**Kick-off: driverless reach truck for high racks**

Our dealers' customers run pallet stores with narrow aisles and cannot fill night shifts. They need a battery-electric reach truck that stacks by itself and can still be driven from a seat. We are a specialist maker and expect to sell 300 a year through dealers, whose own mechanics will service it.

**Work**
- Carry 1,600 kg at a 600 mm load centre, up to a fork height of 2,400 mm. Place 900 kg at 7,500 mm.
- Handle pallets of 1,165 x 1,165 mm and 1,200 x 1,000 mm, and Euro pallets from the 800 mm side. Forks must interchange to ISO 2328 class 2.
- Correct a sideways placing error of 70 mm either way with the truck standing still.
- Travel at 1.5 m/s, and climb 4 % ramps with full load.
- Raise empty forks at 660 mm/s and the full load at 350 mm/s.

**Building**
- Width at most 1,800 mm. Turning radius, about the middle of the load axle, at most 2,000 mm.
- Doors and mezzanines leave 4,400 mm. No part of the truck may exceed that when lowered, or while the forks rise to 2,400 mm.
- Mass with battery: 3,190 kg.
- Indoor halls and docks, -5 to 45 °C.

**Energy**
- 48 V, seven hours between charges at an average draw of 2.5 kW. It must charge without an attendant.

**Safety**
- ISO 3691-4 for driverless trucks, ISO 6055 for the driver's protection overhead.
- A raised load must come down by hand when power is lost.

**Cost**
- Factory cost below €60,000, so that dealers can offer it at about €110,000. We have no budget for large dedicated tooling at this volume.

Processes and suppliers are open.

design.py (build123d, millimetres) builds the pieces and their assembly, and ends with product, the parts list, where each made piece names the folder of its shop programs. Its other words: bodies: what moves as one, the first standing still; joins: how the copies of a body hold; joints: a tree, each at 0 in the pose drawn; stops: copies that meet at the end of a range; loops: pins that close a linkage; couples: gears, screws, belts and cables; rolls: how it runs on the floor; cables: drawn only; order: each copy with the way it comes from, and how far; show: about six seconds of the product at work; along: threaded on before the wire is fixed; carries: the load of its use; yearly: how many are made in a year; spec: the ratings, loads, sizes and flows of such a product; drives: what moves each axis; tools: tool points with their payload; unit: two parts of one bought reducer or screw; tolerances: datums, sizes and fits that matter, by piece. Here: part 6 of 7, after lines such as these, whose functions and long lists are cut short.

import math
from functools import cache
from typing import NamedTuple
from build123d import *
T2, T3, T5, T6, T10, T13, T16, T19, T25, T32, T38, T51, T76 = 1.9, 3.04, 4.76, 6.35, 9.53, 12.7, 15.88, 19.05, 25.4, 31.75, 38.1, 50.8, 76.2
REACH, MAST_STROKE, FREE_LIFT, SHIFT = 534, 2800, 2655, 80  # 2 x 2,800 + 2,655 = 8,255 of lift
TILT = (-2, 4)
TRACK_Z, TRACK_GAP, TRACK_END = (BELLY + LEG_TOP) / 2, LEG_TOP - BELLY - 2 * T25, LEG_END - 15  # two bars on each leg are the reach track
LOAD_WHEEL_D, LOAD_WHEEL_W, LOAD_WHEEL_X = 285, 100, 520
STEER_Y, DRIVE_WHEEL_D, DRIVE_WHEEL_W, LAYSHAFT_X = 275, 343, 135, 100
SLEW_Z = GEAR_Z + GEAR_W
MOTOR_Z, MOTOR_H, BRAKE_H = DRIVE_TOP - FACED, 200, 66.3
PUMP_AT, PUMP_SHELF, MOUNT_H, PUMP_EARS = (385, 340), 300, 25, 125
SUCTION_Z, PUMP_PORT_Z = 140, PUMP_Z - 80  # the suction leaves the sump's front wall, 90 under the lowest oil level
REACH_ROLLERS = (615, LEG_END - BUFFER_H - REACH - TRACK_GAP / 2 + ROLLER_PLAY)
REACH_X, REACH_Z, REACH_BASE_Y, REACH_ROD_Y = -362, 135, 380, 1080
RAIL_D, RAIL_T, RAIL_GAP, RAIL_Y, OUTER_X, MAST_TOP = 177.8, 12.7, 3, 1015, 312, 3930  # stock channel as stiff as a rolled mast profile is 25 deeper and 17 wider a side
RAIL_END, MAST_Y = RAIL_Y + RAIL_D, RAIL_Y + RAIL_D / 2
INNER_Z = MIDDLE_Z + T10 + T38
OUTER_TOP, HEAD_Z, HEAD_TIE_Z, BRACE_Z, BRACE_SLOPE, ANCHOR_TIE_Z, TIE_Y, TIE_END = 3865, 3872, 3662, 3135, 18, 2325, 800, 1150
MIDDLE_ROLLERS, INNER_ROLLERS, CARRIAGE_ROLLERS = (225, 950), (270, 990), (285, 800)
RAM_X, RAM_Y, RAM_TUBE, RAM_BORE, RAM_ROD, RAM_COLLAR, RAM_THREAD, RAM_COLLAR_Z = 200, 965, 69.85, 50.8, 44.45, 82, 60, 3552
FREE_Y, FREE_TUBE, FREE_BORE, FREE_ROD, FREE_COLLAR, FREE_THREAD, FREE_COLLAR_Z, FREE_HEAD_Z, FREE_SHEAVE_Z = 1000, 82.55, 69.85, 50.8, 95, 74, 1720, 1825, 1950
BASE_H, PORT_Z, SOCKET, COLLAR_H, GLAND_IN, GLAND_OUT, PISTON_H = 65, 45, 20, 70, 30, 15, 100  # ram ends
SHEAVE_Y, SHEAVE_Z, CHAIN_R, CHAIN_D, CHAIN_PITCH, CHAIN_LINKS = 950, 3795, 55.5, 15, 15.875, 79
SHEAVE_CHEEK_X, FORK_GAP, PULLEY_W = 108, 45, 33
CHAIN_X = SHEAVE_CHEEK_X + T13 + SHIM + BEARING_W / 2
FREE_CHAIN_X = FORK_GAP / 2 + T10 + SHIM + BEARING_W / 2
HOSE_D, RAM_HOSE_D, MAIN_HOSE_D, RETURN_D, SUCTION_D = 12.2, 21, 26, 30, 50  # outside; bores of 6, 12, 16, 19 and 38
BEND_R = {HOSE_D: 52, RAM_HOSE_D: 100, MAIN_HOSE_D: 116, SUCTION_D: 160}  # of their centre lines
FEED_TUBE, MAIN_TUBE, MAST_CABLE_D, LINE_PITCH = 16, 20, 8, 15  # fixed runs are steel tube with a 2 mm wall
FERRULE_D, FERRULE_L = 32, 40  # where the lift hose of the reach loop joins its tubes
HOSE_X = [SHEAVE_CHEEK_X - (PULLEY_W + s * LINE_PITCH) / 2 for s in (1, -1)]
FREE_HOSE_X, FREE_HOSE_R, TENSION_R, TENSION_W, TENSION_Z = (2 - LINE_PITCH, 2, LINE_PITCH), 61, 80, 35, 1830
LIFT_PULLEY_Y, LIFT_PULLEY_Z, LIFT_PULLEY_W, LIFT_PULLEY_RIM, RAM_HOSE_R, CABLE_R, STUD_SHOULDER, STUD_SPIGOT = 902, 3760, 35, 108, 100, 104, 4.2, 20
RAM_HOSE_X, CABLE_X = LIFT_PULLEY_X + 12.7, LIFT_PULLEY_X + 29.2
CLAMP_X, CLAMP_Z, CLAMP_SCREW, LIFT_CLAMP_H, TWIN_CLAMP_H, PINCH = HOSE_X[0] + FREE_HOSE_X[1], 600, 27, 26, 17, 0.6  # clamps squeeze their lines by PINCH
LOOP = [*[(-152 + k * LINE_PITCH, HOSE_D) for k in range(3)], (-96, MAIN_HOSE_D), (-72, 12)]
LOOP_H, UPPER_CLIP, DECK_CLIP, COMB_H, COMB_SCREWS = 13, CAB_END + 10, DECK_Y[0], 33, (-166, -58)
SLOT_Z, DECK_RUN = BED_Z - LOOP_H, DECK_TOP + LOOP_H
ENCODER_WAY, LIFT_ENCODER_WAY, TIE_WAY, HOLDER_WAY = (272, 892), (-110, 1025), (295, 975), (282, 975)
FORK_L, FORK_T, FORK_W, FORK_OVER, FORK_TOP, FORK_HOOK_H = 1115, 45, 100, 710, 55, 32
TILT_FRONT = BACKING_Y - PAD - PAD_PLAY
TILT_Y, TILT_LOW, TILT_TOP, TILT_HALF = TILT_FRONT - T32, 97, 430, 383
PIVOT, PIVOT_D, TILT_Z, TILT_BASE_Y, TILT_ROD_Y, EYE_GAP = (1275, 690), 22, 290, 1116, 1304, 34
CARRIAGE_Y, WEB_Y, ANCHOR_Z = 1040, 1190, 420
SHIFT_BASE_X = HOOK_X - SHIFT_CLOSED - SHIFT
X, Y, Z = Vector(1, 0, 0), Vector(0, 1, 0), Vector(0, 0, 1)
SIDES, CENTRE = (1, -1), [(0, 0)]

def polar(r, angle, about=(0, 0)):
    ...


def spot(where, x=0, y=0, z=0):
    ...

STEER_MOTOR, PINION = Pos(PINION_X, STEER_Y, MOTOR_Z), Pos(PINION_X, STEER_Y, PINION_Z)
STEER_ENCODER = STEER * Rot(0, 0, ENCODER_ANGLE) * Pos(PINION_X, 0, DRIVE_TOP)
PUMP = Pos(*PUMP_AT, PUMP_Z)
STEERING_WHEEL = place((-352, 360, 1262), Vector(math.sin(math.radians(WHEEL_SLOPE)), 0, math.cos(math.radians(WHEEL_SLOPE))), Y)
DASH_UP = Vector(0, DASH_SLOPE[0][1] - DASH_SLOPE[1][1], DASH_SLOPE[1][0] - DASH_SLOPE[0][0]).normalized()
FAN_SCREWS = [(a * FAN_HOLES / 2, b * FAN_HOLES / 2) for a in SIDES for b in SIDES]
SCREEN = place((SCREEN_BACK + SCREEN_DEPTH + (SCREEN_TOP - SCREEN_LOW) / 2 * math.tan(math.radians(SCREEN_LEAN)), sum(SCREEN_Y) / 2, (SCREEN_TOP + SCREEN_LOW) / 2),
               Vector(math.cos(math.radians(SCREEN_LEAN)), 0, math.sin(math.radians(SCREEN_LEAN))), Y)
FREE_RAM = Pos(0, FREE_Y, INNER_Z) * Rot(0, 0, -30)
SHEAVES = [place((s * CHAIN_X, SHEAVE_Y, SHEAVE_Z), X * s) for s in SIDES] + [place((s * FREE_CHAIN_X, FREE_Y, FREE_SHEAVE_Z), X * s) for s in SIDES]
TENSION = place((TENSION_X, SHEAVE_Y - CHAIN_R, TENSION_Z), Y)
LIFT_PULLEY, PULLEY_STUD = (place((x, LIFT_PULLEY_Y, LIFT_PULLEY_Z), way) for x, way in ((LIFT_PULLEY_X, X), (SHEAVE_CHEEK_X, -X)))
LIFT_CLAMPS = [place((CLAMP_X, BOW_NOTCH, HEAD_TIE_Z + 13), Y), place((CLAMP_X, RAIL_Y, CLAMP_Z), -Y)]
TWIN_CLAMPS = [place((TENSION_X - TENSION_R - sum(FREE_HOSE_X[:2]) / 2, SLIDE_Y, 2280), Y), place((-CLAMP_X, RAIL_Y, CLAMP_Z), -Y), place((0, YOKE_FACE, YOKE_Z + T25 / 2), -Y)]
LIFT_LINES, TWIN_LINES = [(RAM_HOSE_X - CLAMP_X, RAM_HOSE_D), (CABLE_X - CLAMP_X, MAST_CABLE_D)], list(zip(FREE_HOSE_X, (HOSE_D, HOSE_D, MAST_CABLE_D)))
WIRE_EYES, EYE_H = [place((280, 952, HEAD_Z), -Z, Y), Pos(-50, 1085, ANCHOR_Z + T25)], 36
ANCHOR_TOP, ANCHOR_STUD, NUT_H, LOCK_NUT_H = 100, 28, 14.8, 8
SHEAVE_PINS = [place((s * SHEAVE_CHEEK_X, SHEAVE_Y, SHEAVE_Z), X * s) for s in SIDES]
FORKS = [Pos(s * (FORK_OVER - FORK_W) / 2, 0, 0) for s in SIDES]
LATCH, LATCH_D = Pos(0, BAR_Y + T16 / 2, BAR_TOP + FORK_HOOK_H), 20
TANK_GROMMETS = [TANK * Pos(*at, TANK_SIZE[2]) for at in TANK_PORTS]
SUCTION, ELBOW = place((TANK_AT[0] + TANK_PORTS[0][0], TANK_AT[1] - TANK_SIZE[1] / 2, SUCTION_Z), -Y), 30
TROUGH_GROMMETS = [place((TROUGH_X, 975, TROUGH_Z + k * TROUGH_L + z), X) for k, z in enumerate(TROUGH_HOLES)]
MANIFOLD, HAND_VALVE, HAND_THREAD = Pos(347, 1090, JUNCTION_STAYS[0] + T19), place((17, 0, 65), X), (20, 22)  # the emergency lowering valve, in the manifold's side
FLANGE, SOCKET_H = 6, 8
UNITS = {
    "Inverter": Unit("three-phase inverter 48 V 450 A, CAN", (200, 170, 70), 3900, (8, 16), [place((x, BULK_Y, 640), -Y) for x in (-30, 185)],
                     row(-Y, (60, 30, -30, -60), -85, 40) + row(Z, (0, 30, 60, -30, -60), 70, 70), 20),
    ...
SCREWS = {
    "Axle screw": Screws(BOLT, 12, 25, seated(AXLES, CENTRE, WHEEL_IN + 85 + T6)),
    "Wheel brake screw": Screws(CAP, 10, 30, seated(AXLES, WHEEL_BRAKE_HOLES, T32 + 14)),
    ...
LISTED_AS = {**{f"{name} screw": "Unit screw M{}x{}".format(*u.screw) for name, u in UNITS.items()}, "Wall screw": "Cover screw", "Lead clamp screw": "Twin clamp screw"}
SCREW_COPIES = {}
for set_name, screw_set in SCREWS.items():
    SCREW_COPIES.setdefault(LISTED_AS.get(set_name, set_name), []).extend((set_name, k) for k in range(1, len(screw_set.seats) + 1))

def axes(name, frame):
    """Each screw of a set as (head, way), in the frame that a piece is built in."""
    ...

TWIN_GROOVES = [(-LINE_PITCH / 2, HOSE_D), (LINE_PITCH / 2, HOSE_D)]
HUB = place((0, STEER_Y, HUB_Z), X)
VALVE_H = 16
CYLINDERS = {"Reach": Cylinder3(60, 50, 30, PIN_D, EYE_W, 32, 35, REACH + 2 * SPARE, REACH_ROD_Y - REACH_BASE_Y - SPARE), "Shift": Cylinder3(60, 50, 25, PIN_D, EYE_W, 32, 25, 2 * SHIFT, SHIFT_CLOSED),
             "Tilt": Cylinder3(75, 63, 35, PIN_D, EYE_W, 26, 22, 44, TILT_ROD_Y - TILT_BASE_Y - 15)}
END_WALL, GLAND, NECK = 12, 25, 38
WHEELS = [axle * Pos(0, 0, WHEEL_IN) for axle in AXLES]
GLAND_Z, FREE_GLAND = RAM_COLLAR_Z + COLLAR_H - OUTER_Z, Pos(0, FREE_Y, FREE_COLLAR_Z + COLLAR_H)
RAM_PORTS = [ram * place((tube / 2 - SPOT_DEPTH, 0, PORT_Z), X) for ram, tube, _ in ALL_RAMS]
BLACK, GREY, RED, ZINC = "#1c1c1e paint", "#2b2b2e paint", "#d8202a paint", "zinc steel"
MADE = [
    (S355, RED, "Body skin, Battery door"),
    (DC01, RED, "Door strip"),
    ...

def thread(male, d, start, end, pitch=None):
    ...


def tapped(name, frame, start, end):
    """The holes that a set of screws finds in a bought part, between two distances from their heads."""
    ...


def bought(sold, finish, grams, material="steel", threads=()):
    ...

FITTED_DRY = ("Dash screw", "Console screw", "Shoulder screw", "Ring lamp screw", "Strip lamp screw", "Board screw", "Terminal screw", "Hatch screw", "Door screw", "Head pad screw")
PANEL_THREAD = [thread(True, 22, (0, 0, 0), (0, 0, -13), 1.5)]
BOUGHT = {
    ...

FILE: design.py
    "Fork": bought("forged fork arm ISO 2328 class 2A, 100 x 45 x 1,115, 1,000 kg at 600, proof tested to ISO 2330, tapped for a sensor strip", BLACK, 52500,
                   threads=[thread(False, LATCH_D, LATCH.position, spot(LATCH, z=-FORK_HOOK_H), 1.5)] + [t for side in FORKS for t in tapped("Fork switch screw", side, 12, 21.6) if abs(t["from"][0]) <= FORK_W / 2]),
    "Fork latch": bought("sprung fork latch pin with lever, ISO 2328 class 2, M20 x 1.5", ZINC, 150, threads=[thread(True, LATCH_D, (0, 0, 0), (0, 0, 2 - FORK_HOOK_H), 1.5)]),
    "Buffer": bought("buffer 30 x 15 with M8 stud, 90 Shore A", "black rubber", 25, "steel and polyurethane", [thread(True, 8, (0, 0, 0), (0, 0, -12))]),
    "Grease nipple": bought("grease nipple DIN 71412 M6", ZINC, 2, threads=[thread(True, 6, (0, 0, 0), (0, 0, -5.5))]),
    "Wire eye": {**bought("eye bolt DIN 580 M6", ZINC, 50, threads=[thread(True, 6, (0, 0, 0), (0, 0, -13))]), "fitted with": "thread lock"},
    "Roller bed": bought("roller track 1,160 x 44 x 40 with 15 ball-bearing steel rollers, 1,000 kg", ZINC, 5200),
    "Battery plug": bought("battery plug DIN 43589, 80 V 640 A, with handle, charge and pilot contacts", "black plastic", 1000, "PA6"),
    "Fan": bought("axial fan 120 x 38, 24 V 12 W, 280 m3/h, with M4 inserts", "black plastic", 330, "PA6", [thread(False, 4, (*at, 0), (*at, 10)) for at in FAN_SCREWS]),
    "Key switch": bought("key switch 22 mm, 48 V 2 A", "black plastic", 60, "PA6", PANEL_THREAD), "Speaker": bought("voice speaker 90 mm 4 W, M22 stem", "black plastic", 160, "PA6", PANEL_THREAD),
    **{f"{side} fork switch": bought(f"fork sensor strip with tip contact and load-seated switch, 24 V, {side.lower()} hand", "black plastic", 900, "aluminium") for side in ("Right", "Left")},
    "Pivot bush": bought("wrapped bush 22 x 25 x 25, PTFE lined", "bronze", 20, "bronze"),
    **{name: bought(sold, "#2b2b2e plastic", grams, "aluminium", [thread(False, 5, (x, 0, 0), (x, 9, 0)) for x in (390, 430)])
       for name, sold, grams in (("Rack sensor", "laser distance sensor 24 V, rack clearance", 520), ("Load sensor", "photoelectric load sensor 24 V", 240))},
    **{name: bought(u.sold, u.finish, u.grams, "aluminium") for name, u in UNITS.items()},
    **{LISTED_AS.get(name, name): {"bought": f"{s.standard} M{s.d}x{s.length}", "finish": RED if name == "Door screw" else "blackened steel", **({} if name in FITTED_DRY else {"fitted with": "thread lock"})} for name, s in SCREWS.items()},
}
BOUGHT["Mast manifold"]["threads"] = [thread(False, HAND_THREAD[0], HAND_VALVE.position, spot(HAND_VALVE, z=-HAND_THREAD[1]), 1.5)]
PIECES = {name: {"folder": name.lower().replace(" ", "_"), "material": material, "finish": finish} for material, finish, names in MADE for name in names.split(", ")}
for prefix, size in (("Ram", RAM_THREAD), ("Free ram", FREE_THREAD)):
    PIECES[f"{prefix} collar"]["threads"] = [thread(False, size, (0, 0, SOCKET), (0, 0, COLLAR_H), 2)]
    PIECES[f"{prefix} gland"]["threads"] = [thread(True, size, (0, 0, -GLAND_IN), (0, 0, -4), 2)]


def numbered(text):
    """ "Fork 1-2, Tab 3, Skirt" as (name, number) pairs; a screw set or unit without a number means all of it."""
    for item in text.split(", "):
        name, _, numbers = item.rpartition(" ")
        if not numbers[0].isdigit():
            name, numbers = item, f"1-{len(SCREWS[item].seats) if item in SCREWS else len(UNITS[item].places) if item in UNITS else 1}"
        yield from ((name, k) for k in range(int(numbers.split("-")[0]), int(numbers.split("-")[-1]) + 1))


def copies(text):
    return [f"{LISTED_AS[name]}-{SCREW_COPIES[LISTED_AS[name]].index((name, k)) + 1}" if name in LISTED_AS else f"{name}-{k}" for name, k in numbered(text)]


def joined(how, *rows):
    """Each row joins its first copy to the others."""
    return [[first, other, how] for first, *others in map(copies, rows) for other in others]


def put(text, *moves, **more):
    """A step of the order; the moves lead from the piece's place outward."""
    step = {"put": [text] if text[0] == "@" else copies(text), **more}
    if len(moves) > 1:
        step["path"] = [list(m) for m in moves]
    elif moves:
        step.update({"from": list(moves[0].normalized()), "travel": round(moves[0].length, 1)})
    return step


def drive_in(name, *onward):
    """Steps for a set of screws, one for each way that they point."""
    ways = {}
    for k, (_, way) in enumerate(axes(name, Pos()), 1):
        ways.setdefault(tuple(round(-v, 4) for v in way), []).append(f"{name} {k}")
    return [put(", ".join(some), Vector(way) * (SCREWS[name].length + 2), *onward) for way, some in ways.items()]


def screw_in(text, *onward):
    name, number = next(numbered(text))
    return put(text, list(axes(name, Pos()))[number - 1][1] * -(SCREWS[name].length + 2), *onward)


def mount(name, *moves):
    return [put(name, *moves), *drive_in(f"{name} screw", *moves)]


def group(name, steps, *moves):
    return [{"group": name, "steps": steps}, put(f"@{name}", *moves)]


def per_side(steps):
    """Steps for the right (k = 1, outward +x) and for the left."""
    return [step for k, s in enumerate(SIDES, 1) for step in steps(k, X * s)]


BODIES = {
    "chassis": ["Base plate-1"],
    "steered unit": "Gearbox case, Ring gear, Slewing bearing inner ring, Ring gear screw",
    "drive wheel": "Gearbox wheel shaft, Drive wheel, Drive tyre, Wheel bolt",
    "layshaft": "Gearbox layshaft",
    "traction rotor": "Traction rotor, Gearbox input pinion, Brake disc, Encoder magnet",
    "steering pinion": "Steering motor shaft, Steering pinion, Pinion key, Pin washer 14, Pin screw 14",
    "encoder pinion": "Encoder pinion",
    "steering rotor": "Steering rotor",
    "right load wheel": "Load wheel 1, Load tyre 1, Wheel bearing outer ring 1-2",
    "left load wheel": "Load wheel 2, Load tyre 2, Wheel bearing outer ring 3-4",
    "hand wheel": "Steering wheel",

    "outer mast": "Reach deck, Hose comb 2, Comb plate 2, Comb screw 3-4, Edge trim, Reach cheek 1-2, Rod lug 1-2, Reach rod, Cylinder pin 4, Pin washer 9, Pin screw 9, Roller stub 13-16, Reach roller 1-4, "
                  "Outer foot, Outer rail 1-2, Mast lug 1-4, Mast shim 1-4, Mast dowel 1-4, Mast bolt, Anchor tie, Mast brace, Head tie, Pulley guard, Head cheek 1-2, Gusset 1-2, Ram holder 1-2, "
                  "Pulley hanger, Tension slide, Tension screw, Shoulder bolt, Lift hose clamp 1, Twin hose clamp 1, Clamp plate 1, Clamp plate 3, Lift clamp screw 1-2, Twin clamp screw 1-2, "
                  "Outer head pad 1-2, Head pad screw 1-4, Lowering valve, Trough stay 1-4, Junction stay 1-2, Stop pad 1-2, Lower trough, Upper trough, Trough grommet 1-2, Rivet nut 1-8, Trough cover 1-2, Trough screw, "
                  "Trough cover screw, Junction cover, Junction top, Junction screw, Mast manifold, Mast manifold screw, Mast encoder, Mast encoder screw, Ram base 1-2, Ram tube 1-2, Ram collar 1-2, "
                  "Ram gland 1-2, Ram seal 1-2, Rod guide ring 1-2, Ram foot screw, Hose burst valve 1-2, Bleed screw 1-2, Chain anchor 1-2, Anchor nut 1-4, Anchor lock nut 1-2, Leaf chain 1-2",
    "middle mast": "Middle foot, Middle rail 1-2, Middle head, Sheave cheek 1-3, Pulley cheek, Pulley stud, Wire eye 1, Stop pad 3-4, Roller stub 1-4, Mast roller 1-4, Ram rod 1-2, Ram piston 1-2, Piston seal 1-2, "
                   "Middle head pad 1-2, Head pad screw 5-8, Piston guide ring 1-4, Bonded seal 1-2, Piston screw, Ram head screw, Sheave pin, Pulley pin, Sheave bearing inner ring 1-2, Shim ring 1-2, Shim ring 5-6, Pin washer 1-2, Pin screw 1-2, Pin washer 12, Pin screw 12",
    "inner mast": "Inner foot, Inner rail 1-2, Ram yoke, Inner tie, Stop pad 5-6, Roller stub 5-8, Inner stage roller 1-4, Anchor lug 1-2, Anchor lug bolt, Chain anchor 3-6, Anchor nut 5-12, Anchor lock nut 3-6, "
                  "Clamp tab 1-2, Lift hose clamp 2, Twin hose clamp 2-3, Clamp plate 2, Clamp plate 4-5, Lift clamp screw 3-4, Twin clamp screw 3-6, Free ram base, Free ram tube, Free ram collar, Chain bracket, "
                  "Bleed screw 3, Free ram gland, Free ram seal, Free rod guide ring, Free ram foot screw, Hose burst valve 3, Lift encoder, Lift encoder screw, Overhead sensor, Overhead sensor screw",
    "sheave head": "Free ram rod, Free ram piston, Free piston seal, Free piston guide ring 1-2, Bonded seal 3, Free piston screw, Free ram head screw, Sheave saddle, Saddle cheek 1-2, Chain keeper, Free lift pin, "
                   "Sheave bearing inner ring 3-4, Shim ring 3-4, Pin washer 3, Pin screw 3, Pin washer 13, Pin screw 13",
    "carriage": "Carriage plate 1-2, Anchor plate, Carriage web, Thrust plate, Base lug 1-2, Roller stub 9-12, Mast roller 5-8, Chain anchor 7-8, Anchor nut 13-16, Anchor lock nut 7-8, Wire eye 2, "
                "Carriage valve, Carriage valve screw, Pivot pin 1-2, Cylinder pin 1, Pin washer 4-6, Pin screw 4-6",
    "tilt barrel": "Tilt cylinder",
    "tilt rod": "Tilt rod",
    "tilt frame": "Tilt frame, Tilt arm 1-2, Pivot bush 1-2, Rod eye lug 1-2, Shift lug 1-2, Slide pad 1-8, Pad screw, Grease nipple 5-6, Cylinder pin 2, Pin washer 7, Pin screw 7, Shift cylinder, Cylinder pin 5, Pin washer 10, Pin screw 10",
    "forks": "Fork bar, Shift boss, Backing plate, Upper hook 1-2, Grease nipple 1-4, Lower hook 1-2, Hook screw, Shift rod, Cylinder pin 6, Pin washer 11, Pin screw 11, Fork 1-2, Fork latch 1-2, "
             "Right fork switch, Left fork switch, Fork switch screw, Backrest, Backrest grid, Backrest screw, Sensor tab 1-4, Rack sensor 1-2, Load sensor 1-2, Load sensor screw, Pallet camera, Pallet camera screw",
    **{f"sheave {k}": f"Chain sheave {k}, Sheave bearing outer ring {k}, Snap ring {2 * k - 1}-{2 * k}" for k in (1, 2, 3, 4)},
    "mast pulley 1": "Lift hose pulley",
    "mast pulley 2": "Mast pulley",
    "free lift pulley": "Free lift pulley",
    "tension pulley": "Tension pulley",
}

JOINS = joined(  # MAG fillet welds; TIG stitches on sheet under 3
    "weld",
    "Base plate, Skirt, Bulkhead, Floor rib, Rib, Cylinder lug 1-2, Slim post", "Skirt, Body skin, Bulkhead, Tank shelf, Bumper stay 1-4",
    "Bulkhead, Floor rib, Rib, Drive plate, Pump bracket, Body skin, Left wall, Right wall, Duct wall, Hood plate, Console shelf, Corner duct, Battery deck, Leg plate 1-2, Leg tube 1-2, Tab 3, Tab 5-6, Tab 8-9",
    "Floor rib, Drive plate, Tank shelf, Tab 4", "Tank shelf, Tank stop 1-2", "Rib, Drive plate, Pump bracket", "Broad post, Base plate, Body skin, Post liner, Guard frame", "Post liner, Duct wall, Tab 7", "Slim post, Left wall, Guard frame",
    "Left wall, Hood plate, Console shelf, Tab 1-2", "Hood plate, Right wall, Hood back, Divider", "Left wall, Door rail 2", "Right wall, Door rail 1", "Hood back, Tab 10-11", "Console shelf, Knee panel, Wheel bracket", "Guard frame, Guard bar, Roof plate",
    "Leg plate 1, Leg tube 1, Track bar 1-2, Stub axle 1", "Leg plate 2, Leg tube 2, Track bar 3-4, Stub axle 2", "Leg tube 1, Deck riser, Bumper stay 5, Bumper stay 7", "Leg tube 2, Battery stop, Bumper stay 6, Bumper stay 8",
    "Battery deck, Deck riser, Battery stop, Battery guide", "Bulkhead, Deck riser, Battery stop", "Battery stop, Battery guide",
    "Bumper, Bumper top, Bumper rib", "Bumper rib, Slot post 1-2", "Bumper top, Slot post 1-2", "Leg cover top 1, Right leg cover, Mudguard 1", "Leg cover top 2, Left leg cover, Mudguard 2", "Right leg cover, Sensor shelf 1", "Left leg cover, Sensor shelf 2",
    "Motor lid, Motor cover, Seat box", "Seat box, Seat plate", "Housing wall, Housing floor, Housing back, Housing rim", "Screen case, Screen doubler, Button plate, Screen end, Screen face, Screen tube", "Screen tube, Screen flange",
    "Battery lid, Hook pocket 1-2", "Shoulder plate, Tab 12-13", "Mudguard 1, Mudguard end 1", "Mudguard 2, Mudguard end 2",
    "Battery floor, Battery front, Battery back, Battery end 1-2", "Battery front, Battery end 1-2", "Battery back, Battery end 1-2", "Battery door 1, Door strip 1", "Battery door 2, Door strip 2",
    "Reach deck, Reach cheek 1-2", "Reach cheek 1, Roller stub 13-14", "Reach cheek 2, Roller stub 15-16, Rod lug 1-2",
    "Outer foot, Outer rail 1-2, Stop pad 1-2", "Outer rail 1, Mast lug 1-2, Anchor tie, Mast brace, Head tie, Head cheek 1, Ram holder 1, Junction stay 1-2",
    "Outer rail 2, Mast lug 3-4, Anchor tie, Mast brace, Head tie, Head cheek 2, Ram holder 2, Trough stay 1-4", "Gusset 1, Head tie, Ram holder 1", "Gusset 2, Head tie, Ram holder 2", "Anchor tie, Pulley hanger", "Head tie, Pulley guard",
    "Junction cover, Junction top", "Ram tube 1, Ram base 1, Ram collar 1", "Ram tube 2, Ram base 2, Ram collar 2", "Free ram tube, Free ram base, Free ram collar, Chain bracket",
    "Middle foot, Middle rail 1-2, Stop pad 3-4", "Middle head, Middle rail 1-2, Sheave cheek 1-3, Pulley cheek", "Pulley cheek, Pulley stud", "Middle rail 1, Roller stub 1-2", "Middle rail 2, Roller stub 3-4",
    "Inner foot, Inner rail 1-2, Stop pad 5-6", "Inner rail 1, Ram yoke, Inner tie, Clamp tab 1, Roller stub 5-6", "Inner rail 2, Ram yoke, Inner tie, Clamp tab 2, Roller stub 7-8", "Sheave saddle, Saddle cheek 1-2", "Chain keeper, Saddle cheek 1-2",
    "Carriage plate 1, Anchor plate, Carriage web, Thrust plate, Roller stub 9-10", "Carriage plate 2, Anchor plate, Carriage web, Thrust plate, Roller stub 11-12", "Thrust plate, Base lug 1-2",
    "Tilt frame, Tilt arm 1-2, Rod eye lug 1-2", "Shift lug 1, Tilt arm 1-2", "Shift lug 2, Tilt arm 1-2", "Upper hook 1, Shift boss", "Backing plate, Fork bar, Upper hook 1-2", "Backrest, Backrest grid, Sensor tab 1-4",
) + joined(
    "press",
    *[f"Roller stub {k}, {roller}" for k, roller in enumerate((f"{name} {first + n}" for name, first in (("Mast roller", 1), ("Inner stage roller", 1), ("Mast roller", 5), ("Reach roller", 1)) for n in range(4)), 1)],
    *[f"Mast lug {k}, Mast dowel {k}" for k in range(1, 5)], "Battery socket, Battery plug", "Bulkhead, Blanking cap",
    *[f"Chain sheave {k}, Sheave bearing outer ring {k}" for k in range(1, 5)], "Load wheel 1, Wheel bearing outer ring 1-2", "Load wheel 2, Wheel bearing outer ring 3-4",
    "Tilt arm 1, Pivot bush 1", "Tilt arm 2, Pivot bush 2", "Tank grommet 1, Filler cap", "Tank grommet 2, Return filter", "Sump grommet, Oil tank, Suction pipe",
) + joined("crimp", "Lower trough, Rivet nut 1-4", "Upper trough, Rivet nut 5-8") + joined("clamp", "Cable lug 1, Terminal cover 1", "Cable lug 2, Terminal cover 2") + joined(
    "glue", "Bumper, Safety edge 1-2", "Junction top, Edge trim", "Bulkhead, Duct trim, Corner trim", "Slim post, Grip strip")


def joint(name, kind, on, moves, at, axis, travel=None, **more):
    return {"name": name, "type": kind, "on": on, "moves": moves, "at": list(at), "axis": list(axis), **({"range": list(travel)} if travel else {}), **more}


JOINTS = [  # rollers, pedals, levers, buttons and seat slides move inside their bought units and have no joints here
    joint("steering", "hinge", "chassis", "steered unit", (0, STEER_Y, SLEW_Z), Z, (-180, 180)),
    joint("traction", "hinge", "steered unit", "drive wheel", HUB.position, X),
    joint("layshaft", "hinge", "steered unit", "layshaft", (LAYSHAFT_X, STEER_Y, 300), Z),
    joint("traction rotor", "hinge", "chassis", "traction rotor", (0, STEER_Y, MOTOR_Z), Z),
    joint("steering pinion", "hinge", "chassis", "steering pinion", STEER_MOTOR.position, Z),
    joint("encoder pinion", "hinge", "chassis", "encoder pinion", spot(STEER_ENCODER, z=-20), Z),
    joint("steering rotor", "hinge", "chassis", "steering rotor", spot(STEER_MOTOR, z=165), Z),
    *[joint(f"{side} load wheel", "hinge", "chassis", f"{side} load wheel", spot(at, z=LOAD_WHEEL_W / 2), X) for side, at in zip(("right", "left"), WHEELS)],
    joint("hand wheel", "hinge", "chassis", "hand wheel", STEERING_WHEEL.position, spot(STEERING_WHEEL, z=1) - STEERING_WHEEL.position, holds_by=["Steering wheel-1", "Steering sensor-1"]),
    joint("reach", "slide", "chassis", "outer mast", (0, sum(REACH_ROLLERS) / 2, TRACK_Z), Y, (0, REACH)),
    joint("mast lift", "slide", "outer mast", "middle mast", (0, MAST_Y, MIDDLE_ROLLERS[0]), Z, (0, MAST_STROKE)),
    joint("inner lift", "slide", "middle mast", "inner mast", (0, MAST_Y, INNER_ROLLERS[0]), Z, (0, MAST_STROKE)),
    joint("free lift", "slide", "inner mast", "carriage", (0, MAST_Y, CARRIAGE_ROLLERS[0]), Z, (0, FREE_LIFT)),
    joint("free ram", "slide", "inner mast", "sheave head", FREE_GLAND.position, Z, (0, FREE_LIFT / 2)),
    joint("tilt", "hinge", "carriage", "tilt frame", (0, *PIVOT), X, TILT, after={"free lift": 200}),  # nothing latches it: the controller lifts first, to keep the fork tips off the floor
    joint("tilt barrel", "hinge", "carriage", "tilt barrel", (0, TILT_BASE_Y, TILT_Z), X),
    joint("tilt rod", "slide", "tilt barrel", "tilt rod", (0, TILT_BASE_Y + 100, TILT_Z), Y, (-15, 29)),
    joint("side shift", "slide", "tilt frame", "forks", (0, TILT_FRONT, TILT_TOP), X, (-SHIFT, SHIFT)),
    *[joint(f"sheave {k}", "hinge", "middle mast" if k < 3 else "sheave head", f"sheave {k}", at.position, X) for k, at in enumerate(SHEAVES, 1)],
    *[joint(f"mast pulley {k}", "hinge", "middle mast", f"mast pulley {k}", at, X) for k, at in enumerate((spot(LIFT_PULLEY, z=LIFT_PULLEY_W / 2), spot(SHEAVE_PINS[1], z=-PULLEY_W / 2)), 1)],
    joint("free lift pulley", "hinge", "sheave head", "free lift pulley", (0, FREE_Y, FREE_SHEAVE_Z), X),
    joint("tension pulley", "hinge", "outer mast", "tension pulley", TENSION.position, Y),
]


def ram_steps(k, out):
    return group(f"ram {k}", [
        put(f"Ram tube {k}"), put(f"Ram base {k}", Z * -50), put(f"Ram collar {k}", Z * 50),
        *group(f"ram rod {k}", [put(f"Ram rod {k}"), *group(f"piston {k}", [put(f"Ram piston {k}"), put(f"Piston seal {k}", Z * -20), put(f"Piston guide ring {2 * k - 1}-{2 * k}", in_place="opened")], Z * -50), put(f"Bonded seal {k}", Z * -20), screw_in(f"Piston screw {k}")], Z * 3000),
        *group(f"gland {k}", [put(f"Ram gland {k}"), put(f"Ram seal {k}", Z * 20), put(f"Rod guide ring {k}", in_place="opened")], Z * 320),
    ], Z * 3850) + [screw_in(f"Ram foot screw {k}"), put(f"Hose burst valve {k}, Bleed screw {k}", out * 30)]


def sheave_group(k, out, *moves):
    shims = [put(f"Shim ring {k}", out * -20), put(f"Shim ring {4 + k}", out * 20)] if k < 3 else []
    return group(f"sheave {k}", [put(f"Chain sheave {k}"), put(f"Sheave bearing inner ring {k}, Sheave bearing outer ring {k}", out * 40), put(f"Snap ring {2 * k - 1}-{2 * k}", in_place="opened"), *shims], *moves)


def anchor_steps(k, front=Y * -120):
    return [put(f"Anchor nut {2 * k - 1}", Z * 30), put(f"Chain anchor {k}" + (f", Leaf chain {k}" if k < 3 else ""), Z * 80),
            put(f"Anchor nut {2 * k}", Z * -(ANCHOR_STUD + 1), front), put(f"Anchor lock nut {k}", Z * -(ANCHOR_STUD + 1 - NUT_H), front)]


def stub_steps(first):
    return per_side(lambda k, out: [put(f"Roller stub {first + 2 * k - 2}-{first + 2 * k - 1}", out * 40)])


def roller_steps(name, first):
    return per_side(lambda k, out: [put(f"{name} {first + 2 * k - 2}-{first + 2 * k - 1}", out * 40)])


def pin_end(k, out, *onward):
    return [put(f"Pin washer {k}", out * 12, *onward), screw_in(f"Pin screw {k}", *onward)]


def clamp_steps(kind, k, plate, out):
    return [put(f"{kind} clamp {k}" if kind == "Lead" else f"{kind} hose clamp {k}", out), put(f"Clamp plate {plate}", out), screw_in(f"{kind} clamp screw {2 * k - 1}-{2 * k}")]


NOSE, COLUMN = Y * -900, spot(STEERING_WHEEL, z=1) - STEERING_WHEEL.position  # out through the open front of the cab; up the steering wheel's axis
CHASSIS_STEPS = [
    put("Base plate"), put("Cylinder lug 1-2", Z * 100), put("Bulkhead", Y * 100), *group("drive frame", [put("Drive plate"), put("Floor rib, Rib", Z * -60)], Z * 100), put("Skirt", Y * -600),
    *group("tank tray", [put("Tank shelf"), put("Tank stop 1-2", Z * 40)], Z * 100, X * -100), put("Pump bracket", X * 100),
    put("Slim post, Broad post", Z * 300), put("Body skin", Y * -600), put("Post liner", X * -150), put("Left wall", Z * 800), put("Right wall", Z * 400), put("Hood plate", Z * 250),
    put("Tab 1-7", Z * 60), put("Corner duct", Y * -100), put("Duct wall", X * -100), put("Hood back", Y * 100), put("Divider", Z * 200), put("Tab 8-11", Z * 60),
    *group("console frame", [put("Console shelf"), put("Knee panel", Z * -50), put("Wheel bracket", Z * 50)], Z * 250),
    *per_side(lambda k, out: group(f"leg {k}", [put(f"Leg plate {k}"), put(f"Stub axle {k}", out * 60), put(f"Leg tube {k}", out * 60), put(f"Track bar {2 * k - 1}-{2 * k}", out * -60)], Y * 100)),
    put("Deck riser, Battery stop", Y * 450), put("Battery deck", Y * 450), put("Battery guide", Y * 100), put("Door rail 1", X * 60), put("Door rail 2", X * -60),
    put("Bumper stay 1-2", Y * -60), *per_side(lambda k, out: [put(f"Bumper stay {2 + k}, Bumper stay {4 + k}, Bumper stay {6 + k}", out * 60)]),
    *group("guard", [put("Guard frame"), put("Roof plate", Z * 50), put("Guard bar", Y * 50)], Z * 100),
]

DRIVE_STEPS = [
    *per_side(lambda k, out: [
        put(f"Wheel brake {k}", out * 120), screw_in(f"Wheel brake screw {4 * k - 3}-{4 * k}"),
        *group(f"load wheel {k}", [put(f"Load wheel {k}, Load tyre {k}"), put(f"Wheel bearing inner ring {2 * k - 1}, Wheel bearing outer ring {2 * k - 1}", out * -60), put(f"Bearing spacer {k}", out * 120),
                                   put(f"Wheel bearing inner ring {2 * k}, Wheel bearing outer ring {2 * k}", out * 60)], out * 150),
        put(f"Axle washer {k}", out * 40), screw_in(f"Axle screw {k}")]),
    put("Hose comb 1", Z * -200), put("Comb plate 1", Z * -200), screw_in("Comb screw 1-2"), put("Roller bed 1-2", X * 1300), *drive_in("Roller bed screw", Z * 100, Y * 450), put("Buffer 1-2", Y * 60),
    put("Reach cylinder, Reach rod", Y * 300), put("Cylinder pin 3", X * -80, Z * -150), *pin_end(8, X, X * 300, Z * -200), *mount("Home switch", X * -120, Z * -450),
    *mount("Chassis node", Y * -200, Z * -450), *mount("Valve block", Y * -100, Z * 400, NOSE),
    *group("drive unit", [
        put("Gearbox case, Gearbox input pinion, Gearbox layshaft, Gearbox wheel shaft"), put("Drive wheel, Drive tyre", X * -180), *drive_in("Wheel bolt"), put("Ring gear", Z * 60),
        put("Slewing bearing inner ring, Slewing bearing outer ring", Z * 60), *drive_in("Ring gear screw")], Z * -480),
    *drive_in("Slewing ring screw"), put("Steering encoder, Encoder pinion", Z * 300, NOSE), *drive_in("Steering encoder screw", Z * 300, NOSE),
    *group("tank", [put("Oil tank"), put("Tank grommet 1-2", Z * 20), put("Filler cap, Return filter", Z * 350), put("Sump grommet", Y * -20), put("Suction pipe", Y * -160)], Z * 420, Y * -600), put("Tank strap", Z * 420, Y * -600), *drive_in("Strap screw", Z * 450, NOSE),
    put("Cab floor", Z * 60, X * 30, Y * -700), *drive_in("Floor screw", Z * 40, X * 100, Z * 200, NOSE), put("Pedal 1-3", Z * 100), *drive_in("Pedal screw"), put("Oil hatch", Z * 15, Y * -300), *drive_in("Hatch screw"),
    *[step for name in ("Horn", "Steering fuse", "Inverter", "Steering controller") for step in mount(name, Y * -100, Z * 900, NOSE)],
    put("Traction motor, Traction rotor", Z * 300), *drive_in("Traction motor screw"), put("Brake, Brake disc", Z * 80), *drive_in("Brake screw"), put("Encoder magnet", Z * 60), *mount("Travel encoder", Z * 40),
    *group("steering gear", [put("Steering motor, Steering rotor, Steering motor shaft"), put("Pinion key", X * 30), put("Steering pinion", Z * -80), *pin_end(14, -Z)], Z * 700, NOSE), *drive_in("Steering motor screw", Z * 700, NOSE),
    put("Rubber mount 1-4", Z * 1000, NOSE), *group("pump set", [put("Pump motor"), put("Gear pump", Z * -60), *drive_in("Pump screw")], Z * 1000, NOSE), *drive_in("Pump motor screw", Z * 1000, NOSE),
]

MIDDLE_STEPS = [
    put("Middle foot"), put("Stop pad 3-4", Z * 40), put("Middle rail 1-2", Z * 60), *stub_steps(1),
    *group("middle head", [put("Middle head"), put("Sheave cheek 1-3, Pulley cheek", Z * -60), put("Pulley stud", X * -40)], Y * -150), *roller_steps("Mast roller", 1), put("Wire eye 1", Z * -30),
    *sheave_group(1, X, Z * -150), put("Sheave pin", X * -90, Z * 200), *pin_end(1, X),
    *sheave_group(2, -X, Z * -150), put("Mast pulley", Z * -150), put("Pulley pin", X * 96, Z * 200), *pin_end(2, -X), put("Lift hose pulley", X * -45, Z * -250), *pin_end(12, -X),
]

INNER_STEPS = [
    put("Inner foot"), put("Stop pad 5-6", Z * 40), put("Inner rail 1-2", Z * 60), put("Ram yoke, Inner tie, Clamp tab 1-2", Y * -150), *stub_steps(5), *roller_steps("Inner stage roller", 1),
    *group("free ram", [
        put("Free ram tube"), put("Free ram base", Z * -50), put("Chain bracket", Z * 80), put("Free ram collar", Z * 50),
        *group("free piston", [put("Free ram rod"), *group("piston", [put("Free ram piston"), put("Free piston seal", Z * -20), put("Free piston guide ring 1-2", in_place="opened")], Z * -50),
                               put("Bonded seal 3", Z * -20), *drive_in("Free piston screw")], Z * 1450),
        *group("free gland", [put("Free ram gland"), put("Free ram seal", Z * 20), put("Free rod guide ring", in_place="opened")], Z * 90),
        *group("saddle", [put("Sheave saddle"), put("Saddle cheek 1", X * 40), put("Saddle cheek 2", X * -40), put("Chain keeper", Z * 40)], Z * 60),
        *drive_in("Free ram head screw", Y * -100)], Z * 1535, Y * -150),
    *drive_in("Free ram foot screw"), put("Hose burst valve 3, Bleed screw 3", (spot(FREE_RAM, 1) - FREE_RAM.position) * 30), *anchor_steps(5), *anchor_steps(6),
]

CARRIAGE_STEPS = [
    put("Thrust plate"), put("Base lug 1-2", Y * 60), put("Carriage plate 1", X * 60), put("Carriage plate 2", X * -60), put("Anchor plate", Y * -200), put("Carriage web", Y * 200), *stub_steps(9),
    *roller_steps("Mast roller", 5), *anchor_steps(7), *anchor_steps(8), put("Wire eye 2", Z * 450), *mount("Carriage valve", Z * 450),
    put("Tilt cylinder, Tilt rod", Y * 200), put("Cylinder pin 1", X * 80, Z * -150), *pin_end(6, -X),
    *group("tilt frame", [
        put("Tilt frame"), put("Rod eye lug 1-2", Y * -60), put("Tilt arm 1-2", Y * -60), put("Shift lug 1-2", Y * 120), *per_side(lambda k, out: [put(f"Pivot bush {k}", out * 40)]),
        put("Slide pad 1-2", Z * 30), put("Slide pad 3-4", Y * -30), put("Slide pad 5-8", Y * 30), *drive_in("Pad screw"), put("Grease nipple 5-6", Y * -30)], Y * 200),
    *per_side(lambda k, out: [put(f"Pivot pin {k}", out * 70), *pin_end(3 + k, -out)]), put("Cylinder pin 2", X * 75, Y * 100), *pin_end(7, -X),
]

MAST_STEPS = [
    put("Outer foot"), put("Stop pad 1-2", Z * 40), put("Outer rail 1-2", Z * 60), put("Mast lug 1-2, Junction stay 1-2", X * 60), put("Mast lug 3-4, Trough stay 1-4", X * -60),
    put("Anchor tie, Mast brace, Head tie", Y * -400), put("Pulley hanger, Ram holder 1-2", Y * -200), put("Gusset 1-2", Y * -150), put("Head cheek 1", X * 60), put("Head cheek 2", X * -60),
    put("Pulley guard", Z * 60), *group("tensioner", [put("Tension slide"), put("Tension pulley", Y * 60), put("Shoulder bolt", Y * 60)], Y * 60), *drive_in("Tension screw"),
    *clamp_steps("Lift", 1, 1, Y * 100), *clamp_steps("Twin", 1, 3, Y * 60), *anchor_steps(1), *anchor_steps(2), *mount("Mast encoder", Z * 100), *per_side(ram_steps),
    *group("middle stage", MIDDLE_STEPS, Z * 3900), *drive_in("Ram head screw"), *group("inner stage", INNER_STEPS, Z * 3900),
    put("Outer head pad 1-2, Middle head pad 1-2", Z * 120), *drive_in("Head pad screw"),
    *clamp_steps("Lift", 2, 2, Y * -120), *clamp_steps("Twin", 2, 4, Y * -120), *clamp_steps("Twin", 3, 5, Y * -120),
    put("Anchor lug 1-2", Z * 20, Y * -200), *drive_in("Anchor lug bolt"), *anchor_steps(3), *anchor_steps(4), *group("carriage", CARRIAGE_STEPS, Z * 3900),
    put("Free lift pulley", Y * 400), put("Free lift pin", X * 97, Y * -250),
    *per_side(lambda k, out: [put(f"Shim ring {2 + k}", out * 35, Y * 400), *sheave_group(2 + k, out, out * 33, Y * 400)]), *pin_end(13, X), *pin_end(3, -X), *mount("Lift encoder", Y * 150), *mount("Overhead sensor", Y * 150),
    put("Lower trough, Upper trough", X * -60), *drive_in("Trough screw"), put("Trough grommet 1-2", X * 20), put("Rivet nut 1-2, Rivet nut 5-6", Y * -20), put("Rivet nut 3-4, Rivet nut 7-8", Y * 20),
    put("Trough cover 1-2", X * -100), *drive_in("Trough cover screw"), *mount("Mast manifold", Z * 130, X * 100), put("Lowering valve", X * 30),
    *group("junction cover", [put("Junction cover"), put("Junction top", Z * 40), put("Edge trim", X * -130)], X * 160), *drive_in("Junction screw"),
]

FORK_STEPS = [
    *group("shifter", [put("Backing plate"), put("Fork bar", Y * 40), put("Upper hook 1-2", Y * -60), put("Shift boss", Z * 40), put("Grease nipple 1-2", Z * 20, Y * 100), put("Grease nipple 3-4", Y * -30),
                       *mount("Pallet camera", Z * 20, Y * 60)], Z * 50, Y * 200),
    put("Lower hook 1-2", Z * -30, Y * -20), *drive_in("Hook screw"), put("Shift cylinder, Shift rod", Y * 120), put("Cylinder pin 5-6", Z * 80, Y * 100), *pin_end(10, -Z, Y * 100), *pin_end(11, -Z, Y * 100),
    *per_side(lambda k, out: [put(f"Fork {k}", out * 130), put(f"{('Right', 'Left')[k - 1]} fork switch", out * -30)]), put("Fork latch 1-2", Z * 60), *drive_in("Fork switch screw"),
    *group("backrest", [put("Backrest"), put("Backrest grid", Y * 60), put("Sensor tab 1-4", Y * -60), put("Rack sensor 1-2, Load sensor 1-2", Y * 60), *drive_in("Load sensor screw")], Z * 200), *drive_in("Backrest screw"),
]

BATTERY_STEPS = [
    put("Battery floor"), put("Battery front", Y * -60), put("Battery end 1", X * 60), put("Battery end 2", X * -60), put("Battery back", Y * 60), put("Battery module 1-4", Z * 850), *drive_in("Module screw"),
    put("Busbar 1-3, Cable lug 1-2", Z * 300), *drive_in("Terminal screw"), put("Terminal cover 1-2", Z * 150), *mount("Battery manager", Z * 200), *mount("Pack fuse", Y * 45, Z * 200),
    *group("battery lid", [put("Battery lid"), put("Hook pocket 1-2", Z * -40)], Z * 120), *mount("Battery socket", Z * 60), *drive_in("Battery lid screw"),
]

LEAD_STEPS = [
    put("Cable gland 1-3", Z * 250), put("Gland nut 1-3", Z * -100, Y * 500), *clamp_steps("Lead", 1, 6, Z * -100), *clamp_steps("Lead", 2, 7, Z * -100),
    put("Duct trim", Y * -30, Z * 300), put("Corner trim", Y * -30, Z * -100, X * 300, NOSE),
]

REACH_STEPS = [
    *group("reach carriage", [put("Reach deck"), put("Reach cheek 1", X * 60), put("Reach cheek 2", X * -60), put("Rod lug 1-2", X * 60), *stub_steps(13), *roller_steps("Reach roller", 1),
                              put("Hose comb 2", Z * 40), put("Comb plate 2", Z * 40), screw_in("Comb screw 3-4")], Y * 1250),
    put("Cylinder pin 4", Z * 100), *pin_end(9, -Z, Z * -40),
    *per_side(lambda k, out: group(f"reach stop {k}", [put(f"Reach stop {k}"), put(f"Buffer {2 + k}", Y * -30)], Y * 60)), *drive_in("Reach stop screw"),
]

CAB_STEPS = [
    put("Grommet 1", Y * 20, Z * 200), put("Grommet 2", X * 20, Z * 200), *mount("Reach pump", NOSE),
    *per_side(lambda k, out: [put(f"Stop surround {k}", out * 20), put(f"Emergency stop body {k}, Emergency stop button {k}", out * 50)]), put("Panel nut 1", X * -45, Z * 300, X * 200), put("Panel nut 2", X * 60, Z * -200, NOSE),
    *[step for name in ("Contactor", "Stop node", "Main fuse", "Converter", "Master controller", "Precharge unit") for step in mount(name, Z * 250)],
    *group("shoulder", [put("Shoulder plate"), put("Tab 12-13", Z * -40)], Z * 100), *drive_in("Wall screw"), put("Shoulder cover", Z * 100), put("Large sleeve 1-4", Z * 20), *drive_in("Shoulder screw"), put("Post cap", Z * 60), *drive_in("Post cap screw", Z * 100, X * 200),
    put("Joystick 1-3", Z * 100), *drive_in("Joystick screw"),
    *group("dash", [put("Dash"), put("Emergency stop body 5, Emergency stop button 5", DASH_UP * 50), put("Key switch", DASH_UP * 50), put("Panel nut 9-10", DASH_UP * -120)], Z * 200), put("Small sleeve 1-4", Z * 20), *drive_in("Dash screw"),
    put("Console", Z * 120, X * -500), put("Small sleeve 5-7", Z * 250, X * -500), *drive_in("Console screw", Z * 250, X * -500),
    put("Steering sensor, Steering wheel", COLUMN * 60, X * 200, NOSE), put("Panel nut 8", COLUMN * -130, Z * -250, NOSE),
    *group("seat", [put("Motor lid"), put("Motor cover", Y * -600), put("Seat box", Z * 60), put("Seat plate", Z * 40), put("Fan", X * 60, Z * -200), *drive_in("Fan screw"), put("Seat", Z * 60), *drive_in("Seat screw")], Z * 280, Y * -700),
    *drive_in("Cover screw", Z * 900, NOSE), put("Battery plug", Y * 200), put("Blanking cap", Y * -30), put("Grip strip", Y * -30),
]

AUTOMATION_STEPS = [
    *group("bumper", [put("Bumper"), put("Bumper rib", Y * 60), put("Slot post 1-2", Y * 60), put("Bumper top", Z * 40), put("Safety edge 1-2", Y * -600), put("Safety scanner 1", Y * 100), screw_in("Scanner screw 1-2")], Y * -550), *drive_in("Bumper screw"),
    *per_side(lambda k, out: [
        *group(f"side guard {k}", [put(f"{('Right', 'Left')[k - 1]} side guard"), put(f"Emergency stop body {2 + k}, Emergency stop button {2 + k}", Z * 50), put(f"Panel nut {2 + k}", Z * -120)], out * 80),
        *group(f"leg cover {k}", [put(f"{('Right', 'Left')[k - 1]} leg cover"), put(f"Sensor shelf {k}", Z * 120), put(f"Leg cover top {k}", Z * 40), put(f"Mudguard {k}", Z * 40), put(f"Mudguard end {k}", Z * 40), put(f"Marker lamp {k}", Z * 20),
                                  put(f"Safety scanner {1 + k}", Z * -80), screw_in(f"Scanner screw {2 * k + 1}-{2 * k + 2}")], Z * 300)]),
    *drive_in("Side guard screw"), *drive_in("Leg cover screw"), *mount("Charging plate", X * -60), put("Camera 1", Y * -40), put("Camera 2", X * 40), put("Camera 3", X * -40),
    *group("screen", [put("Screen case"), put("Screen doubler", X * 80), put("Button plate", Y * -30), put("Screen end", Y * 30), put("Screen face", X * 40), put("Screen tube", Z * 40), put("Screen flange", Z * 40),
                      put("Push button body 1-3, Push button 1-3", Y * -50), put("Panel nut 5-7", Y * 40), put("Speaker", Z * -50), put("Panel nut 11", Z * 40),
                      put("Display, Display glass", spot(SCREEN, z=50) - SCREEN.position), *drive_in("Display screw")], Z * -20, X * 400, Z * -80, NOSE),
    *drive_in("Screen screw", Z * -100, X * 70, NOSE), put("Housing foot 1-4", Z * 30),
    *group("housing", [put("Housing wall"), put("Housing floor", Z * -40), put("Housing back", Y * 40), put("Housing rim", Z * 40), put("Grommet 3-5", Z * 20),
                       *per_side(lambda k, out: [put(f"Ring lamp {k}, Strip lamp {k}", out * 30)]),
                       *per_side(lambda k, out: [screw_in(f"{lamp} lamp screw {2 * k - 1}-{2 * k}", out * -120, Y * -80, Z * 300) for lamp in ("Ring", "Strip")]),
                       *[step for name in ("Computer", "Safety controller", "Network switch") for step in mount(name, Z * 300)], put("Standoff 1-4", Z * 20), put("Interface board", Z * 300), *drive_in("Board screw")], Z * 60),
    *drive_in("Housing screw", Z * 300), put("Lid gasket", Z * 30), put("Lid spacer 1-8", Z * 30),
    *group("lid", [put("Housing lid"), put("Antenna", Z * 30), put("Pedestal", Z * 30), put("Lidar, Lidar window", Z * 30), *drive_in("Lidar screw")], Z * 60), put("Lid cap 1-2", Z * 30), *drive_in("Lid screw"),
]

ORDER = [  # weldments are welded and painted before anything is screwed to them, whatever their place in these steps
    *CHASSIS_STEPS, *DRIVE_STEPS, *REACH_STEPS, *LEAD_STEPS, *group("battery", BATTERY_STEPS, X * 1300), put("Lock washer 1-2", NOSE), *drive_in("Battery lock screw", NOSE),
    *per_side(lambda k, out: group(f"battery door {k}", [put(f"Battery door {k}"), put(f"Door strip {k}", out * 20)], out * 60)), *drive_in("Door screw"), *CAB_STEPS, *AUTOMATION_STEPS,
    *group("mast", [*MAST_STEPS, *FORK_STEPS], Z * 700, Y * 1200), put("Mast shim 1, Mast shim 3", Y * 250), put("Mast shim 2, Mast shim 4", Z * 70, Y * 80), *drive_in("Mast bolt"), *per_side(lambda k, out: [put(f"Mast dowel {2 * k - 1}-{2 * k}", out * 70)]),
]


# ---------------------------------------------------------------- chains, hoses and cables

RUBBER, POWER, WIRE_ROPE, STEEL_TUBE = "black rubber", "orange plastic", "steel", BLACK
to = dict  # a step of a way: the coordinates that change


def plug(name, socket, copy=0):
    at, out = UNITS[name].sockets[socket]
    return spot(UNITS[name].places[copy], *(at + out * SOCKET_H))


def way(start, *steps):
    points = [Vector(start)]
    for step in steps:
        points.append(Vector(*(step.get(axis, old) for axis, old in zip("xyz", points[-1]))))
    return points


def bends(body, d, out, home=()):
    """Stations along a way out from one end and a way home from the other; hoses bend to their BEND_R, the rest to 3.5 diameters."""
    points = way(*out) + (way(*home)[::-1] if home else [])
    points = [p for k, p in enumerate(points) if not k or (p - points[k - 1]).length > 0.5]
    legs = [b - a for a, b in zip(points, points[1:])]
    leads = [0, *[BEND_R.get(d, 3.5 * d) * math.tan(math.radians(min(a.get_angle(b), 170)) / 2) for a, b in zip(legs, legs[1:])], 0]
    room = [(leg.length - 0.4) / max(a + b, leg.length - 0.4) for leg, a, b in zip(legs, leads, leads[1:])]
    stations = [(body, points[0], legs[0].normalized())]
    for k, corner in enumerate(points[1:-1]):
        before, after, lead = legs[k].normalized(), legs[k + 1].normalized(), leads[k + 1] * min(room[k:k + 2])
        stations += [(body, corner - before * lead, before), (body, corner + after * lead, after)] if lead > 1 else []
    return stations + [(body, points[-1], legs[-1].normalized())]


def run(d, finish, *legs):
    return {"d": d, "finish": finish, "through": [[body, [round(v, 2) for v in at], [round(v, 4) for v in heading]] for leg in legs for body, at, heading in leg]}


def wire(d, out, home, finish=RUBBER, body="chassis"):
    return run(d, finish, bends(body, d, out, home))


def wrap(body, centre, r, first, top):
    """Half way round a pulley: from its side toward first, by its side toward top."""
    turns = [polar(1, a) for a in range(0, 181, 45)]
    return [(body, Vector(centre) + (first * c + top * s) * r, top * c - first * s) for c, s in turns]


def over_mast(x):
    return wrap("middle mast", (x, SHEAVE_Y, SHEAVE_Z), CHAIN_R, -Y, Z)


def over_lift_pulley(x, r):
    return wrap("middle mast", (x, LIFT_PULLEY_Y, LIFT_PULLEY_Z), r, -Y, Z)


def over_free_ram(x, r):
    return wrap("sheave head", (x, FREE_Y, FREE_SHEAVE_Z), r, -Y, Z)


FRONT_RUN, BACK_RUN = SHEAVE_Y - CHAIN_R, SHEAVE_Y + CHAIN_R
CHAINS = [run(CHAIN_D, "blackened steel", [("outer mast", (s * CHAIN_X, FRONT_RUN, ANCHOR_TIE_Z + ANCHOR_TOP + CHAIN_LINKS * CHAIN_PITCH), Z)], over_mast(s * CHAIN_X),
              [("inner mast", (s * CHAIN_X, BACK_RUN, INNER_Z + ANCHOR_TOP), -Z)]) for s in SIDES]
CHAINS += [run(CHAIN_D, "blackened steel", [("inner mast", (s * FREE_CHAIN_X, FREE_Y - CHAIN_R, FREE_COLLAR_Z - T32 + ANCHOR_TOP), Z)], over_free_ram(s * FREE_CHAIN_X, CHAIN_R),
               [("carriage", (s * FREE_CHAIN_X, FREE_Y + CHAIN_R, ANCHOR_Z + ANCHOR_TOP), -Z)]) for s in SIDES]
DRAW_WIRES = [run(1.5, WIRE_ROPE, [("outer mast", (280, 952, HEAD_TIE_Z + T38 + 80), Z), ("middle mast", spot(WIRE_EYES[0], z=EYE_H), Z)]),
              run(2.5, WIRE_ROPE, [("inner mast", (-50, 1085, 3600), -Z), ("carriage", spot(WIRE_EYES[1], z=EYE_H), -Z)])]
LOOP_Y = DECK_CLIP + T16 + REACH / 2  # the loop's centre moves half as far as the reach


def from_comb(k, behind=0):
    return LOOP[k][0], DECK_CLIP - behind, DECK_RUN


def to_comb(k, *out):
    return bends("chassis", LOOP[k][1], (*out, to(x=LOOP[k][0], z=SLOT_Z), to(y=UPPER_CLIP + T16)))


def reach_loop(k):
    """From the upper comb through a rolling loop that lies on the reach deck, into the lower comb."""
    return wrap("chassis", (LOOP[k][0], LOOP_Y, (SLOT_Z + DECK_RUN) / 2), (SLOT_Z - DECK_RUN) / 2, Z, Y) + [("outer mast", Vector(from_comb(k)) + Y * T16, -Y)]


def turn_back(k, r, y, behind=0):
    """Behind the lower comb a line turns up and forward again, in the bulkhead's window, and leaves the loop sideways at y."""
    return from_comb(k, behind), to(y=DECK_CLIP - behind - r - 0.5), to(z=DECK_RUN + 2 * r + 0.5), to(y=y)


def from_block(k, y):
    """From the valve block's side through the floor rib's window."""
    return plug("Valve block", k), to(x=-320), to(x=-235, y=y, z=SLOT_Z)


def clamped(clamp, line, along=0):
    """The centre of a line in its clamp."""
    x, d = line
    return spot(clamp, x, z=d / 2 - PINCH) + Z * along


def to_carriage(start, k):
    """From a clamp on the inner stage round the free-lift ram to the yoke's clamp, and over the ram's pulley to the carriage valve."""
    groove, d = TWIN_LINES[k]
    yoke, low = clamped(TWIN_CLAMPS[2], TWIN_LINES[k]), (390, 325, 440)[k]
    foot = start.X + math.copysign(12, start.X)
    round_ram = to(x=(foot + yoke.X) / 2 + math.copysign(2 * k, foot), y=(start.Y + yoke.Y) / 2 - 3 * k)
    return (bends("inner mast", d, (start, to(z=CLAMP_Z - 60), to(x=foot, z=low), round_ram), (yoke + Z * 20, to(z=low))) + over_free_ram(groove, FREE_HOSE_R)
            + bends("carriage", d, ((groove, FREE_Y + FREE_HOSE_R, 621), to(z=590.5)), (plug("Carriage valve", k), to(z=559))))


def carriage_hose(k):
    """From the valve block up the trough, through the hanger's clamp, under the tension pulley and over the mast head."""
    aside, x, hanger = 13 * k, -HOSE_X[1 - k], clamped(TWIN_CLAMPS[0], TWIN_LINES[k])
    return run(HOSE_D, RUBBER, to_comb(k, *from_block(k, 503 - 15 * k)), reach_loop(k),
               bends("outer mast", HOSE_D, (*turn_back(k, 54, 600 + aside), to(x=-290 + aside, y=740 + aside, z=DECK_RUN), to(y=850), to(y=925 + aside, z=260), to(x=-375, y=968.5 + aside, z=400),
                                            to(z=TROUGH_GROMMETS[0].position.Z), to(x=-490), to(z=TROUGH_GROMMETS[1].position.Z), to(x=-385 + aside / 2), to(x=hanger.X, y=hanger.Y), to(z=hanger.Z - 20))),
               wrap("outer mast", spot(TENSION) + Y * TWIN_GROOVES[k][0], TENSION_R, -X, -Z), over_mast(x), to_carriage(clamped(TWIN_CLAMPS[1], TWIN_LINES[k], 20), 1 - k))


def up_right(d, socket, x, aside, *onward):
    """From the manifold through the junction top, the anchor tie and the ram holder; aside is the line's place in their holes."""
    tie, holder = (to(x=u + aside[0], y=v + aside[1], z=z) for (u, v), z in ((TIE_WAY, 2280), (HOLDER_WAY, 3490)))
    return bends("outer mast", d, (plug("Mast manifold", socket), to(z=1120), to(x=x, y=RAIL_Y + 9, z=1300), to(z=2060), to(y=tie["y"], z=2180), tie, to(z=3380), holder, to(z=3560), *onward))

def ports(name, base):
    """Where a cylinder's two ports lie along its axis: in the end wall and in the gland, outside the piston's travel."""
    c = CYLINDERS[name]
    return base + c.foot + END_WALL / 2, base + c.foot + END_WALL + c.piston + c.stroke + GLAND / 2


REACH_PORTS, TILT_PORTS, SHIFT_PORTS = ports("Reach", REACH_BASE_Y), ports("Tilt", TILT_BASE_Y), ports("Shift", SHIFT_BASE_X)
RAM_ENDS = [spot(port, z=VALVE_H) for port in RAM_PORTS]
FREE_BEND = spot(RAM_PORTS[2], z=VALVE_H + 60)
RAM_HOSE_START, CABLE_START = (clamped(LIFT_CLAMPS[0], line, -T16 / 2) for line in LIFT_LINES)
UNDER_TIE, BEHIND_MAST = HEAD_TIE_Z - 17, RAIL_END + 18
LIFT_X, FREE_ELBOW = LOOP[3][0], Vector(FREE_BEND.X, FREE_BEND.Y, 310)
HOSES = [
    wire(SUCTION_D, (spot(SUCTION, ELBOW + 10, 0, ELBOW), to(x=-235), to(x=-95, y=38), to(x=95), to(x=PUMP_AT[0], y=120, z=PUMP_PORT_Z)), (spot(PUMP, 0, -55, -80),)),
    wire(MAIN_HOSE_D, (spot(PUMP, 0, 55, -80), to(y=511.5), to(x=0), to(x=-240, y=plug("Valve block", 4).Y, z=plug("Valve block", 4).Z)), (plug("Valve block", 4),)),
    wire(RETURN_D, (plug("Valve block", 7), to(z=spot(TANK_GROMMETS[1], z=19).Z), to(y=330)), (spot(TANK_GROMMETS[1], 0, 30, 19), to(y=230))),
    wire(HOSE_D, (plug("Valve block", 6), to(z=REACH_Z)), ((REACH_X - 30, REACH_PORTS[0], REACH_Z),)),
    wire(HOSE_D, (plug("Valve block", 5), to(z=178), to(x=REACH_X, y=600), to(y=720, z=220)), ((REACH_X, REACH_PORTS[1], REACH_Z + 30), to(z=220))),
    *[wire(12, (plug("Valve block", 9 + k),), (plug("Reach pump", k),), STEEL_TUBE) for k in (0, 1)],
    wire(MAIN_TUBE, (plug("Valve block", 3), to(x=-220), to(x=LIFT_X, z=SLOT_Z)), ((LIFT_X, UPPER_CLIP - FERRULE_L, SLOT_Z),), STEEL_TUBE),
    wire(FERRULE_D, ((LIFT_X, UPPER_CLIP - FERRULE_L, SLOT_Z),), ((LIFT_X, UPPER_CLIP, SLOT_Z),), ZINC),
    run(MAIN_HOSE_D, RUBBER, [("chassis", (LIFT_X, UPPER_CLIP, SLOT_Z), Y)], reach_loop(3), [("outer mast", from_comb(3), -Y)]),
    wire(FERRULE_D, (from_comb(3),), (from_comb(3, FERRULE_L),), ZINC, "outer mast"),
    wire(MAIN_TUBE, (*turn_back(3, 50, 645, FERRULE_L), to(x=50), to(x=200, z=DECK_RUN), to(x=345), to(y=BEHIND_MAST)), (plug("Mast manifold", 0), to(y=BEHIND_MAST)), STEEL_TUBE, "outer mast"),
    run(HOSE_D, RUBBER, to_comb(2, *from_block(2, 474)), reach_loop(2),  # the lowering valve's drain, open to the block's tank port
        bends("outer mast", HOSE_D, (*turn_back(2, 62, 622), to(x=30), to(x=200, z=DECK_RUN), to(x=386), to(y=BEHIND_MAST - 10), to(z=700), to(x=347, y=1150, z=790)), (plug("Mast manifold", 7), to(z=850)))),
    wire(FEED_TUBE, (plug("Mast manifold", 1), to(y=BEHIND_MAST), to(x=368, z=900), to(z=RAM_ENDS[0].Z), to(y=RAM_Y)), (RAM_ENDS[0],), STEEL_TUBE, "outer mast"),
    wire(FEED_TUBE, (plug("Mast manifold", 2), to(y=BEHIND_MAST), to(x=324, z=930), to(z=DECK_RUN), to(x=-323), to(z=215), to(y=1050), to(y=RAM_Y, z=RAM_ENDS[1].Z)), (RAM_ENDS[1],), STEEL_TUBE, "outer mast"),
    run(MAIN_TUBE, STEEL_TUBE, up_right(MAIN_TUBE, 3, 338, (-4.5, 0), to(x=300, y=930, z=RAM_HOSE_START.Z - 55), to(y=RAM_HOSE_START.Y), to(x=RAM_HOSE_X), to(z=RAM_HOSE_START.Z))),
    run(RAM_HOSE_D, RUBBER, [("outer mast", RAM_HOSE_START, Z)], over_lift_pulley(RAM_HOSE_X, RAM_HOSE_R),
        bends("inner mast", RAM_HOSE_D, (clamped(LIFT_CLAMPS[1], LIFT_LINES[0], 20), to(z=520)), (FREE_ELBOW, to(z=370)))),
    wire(FEED_TUBE, (FREE_ELBOW, to(z=FREE_BEND.Z)), (RAM_ENDS[2],), STEEL_TUBE, "inner mast"),
    carriage_hose(0), carriage_hose(1),
    *[run(8, RUBBER, bends("carriage", 8, (plug("Carriage valve", n), to(y=1225), to(z=410), to(x=0, y=y, z=375), to(z=345))), [("tilt barrel", (0, y, TILT_Z + 37.5), -Z)]) for n, y in zip((4, 5), TILT_PORTS)],
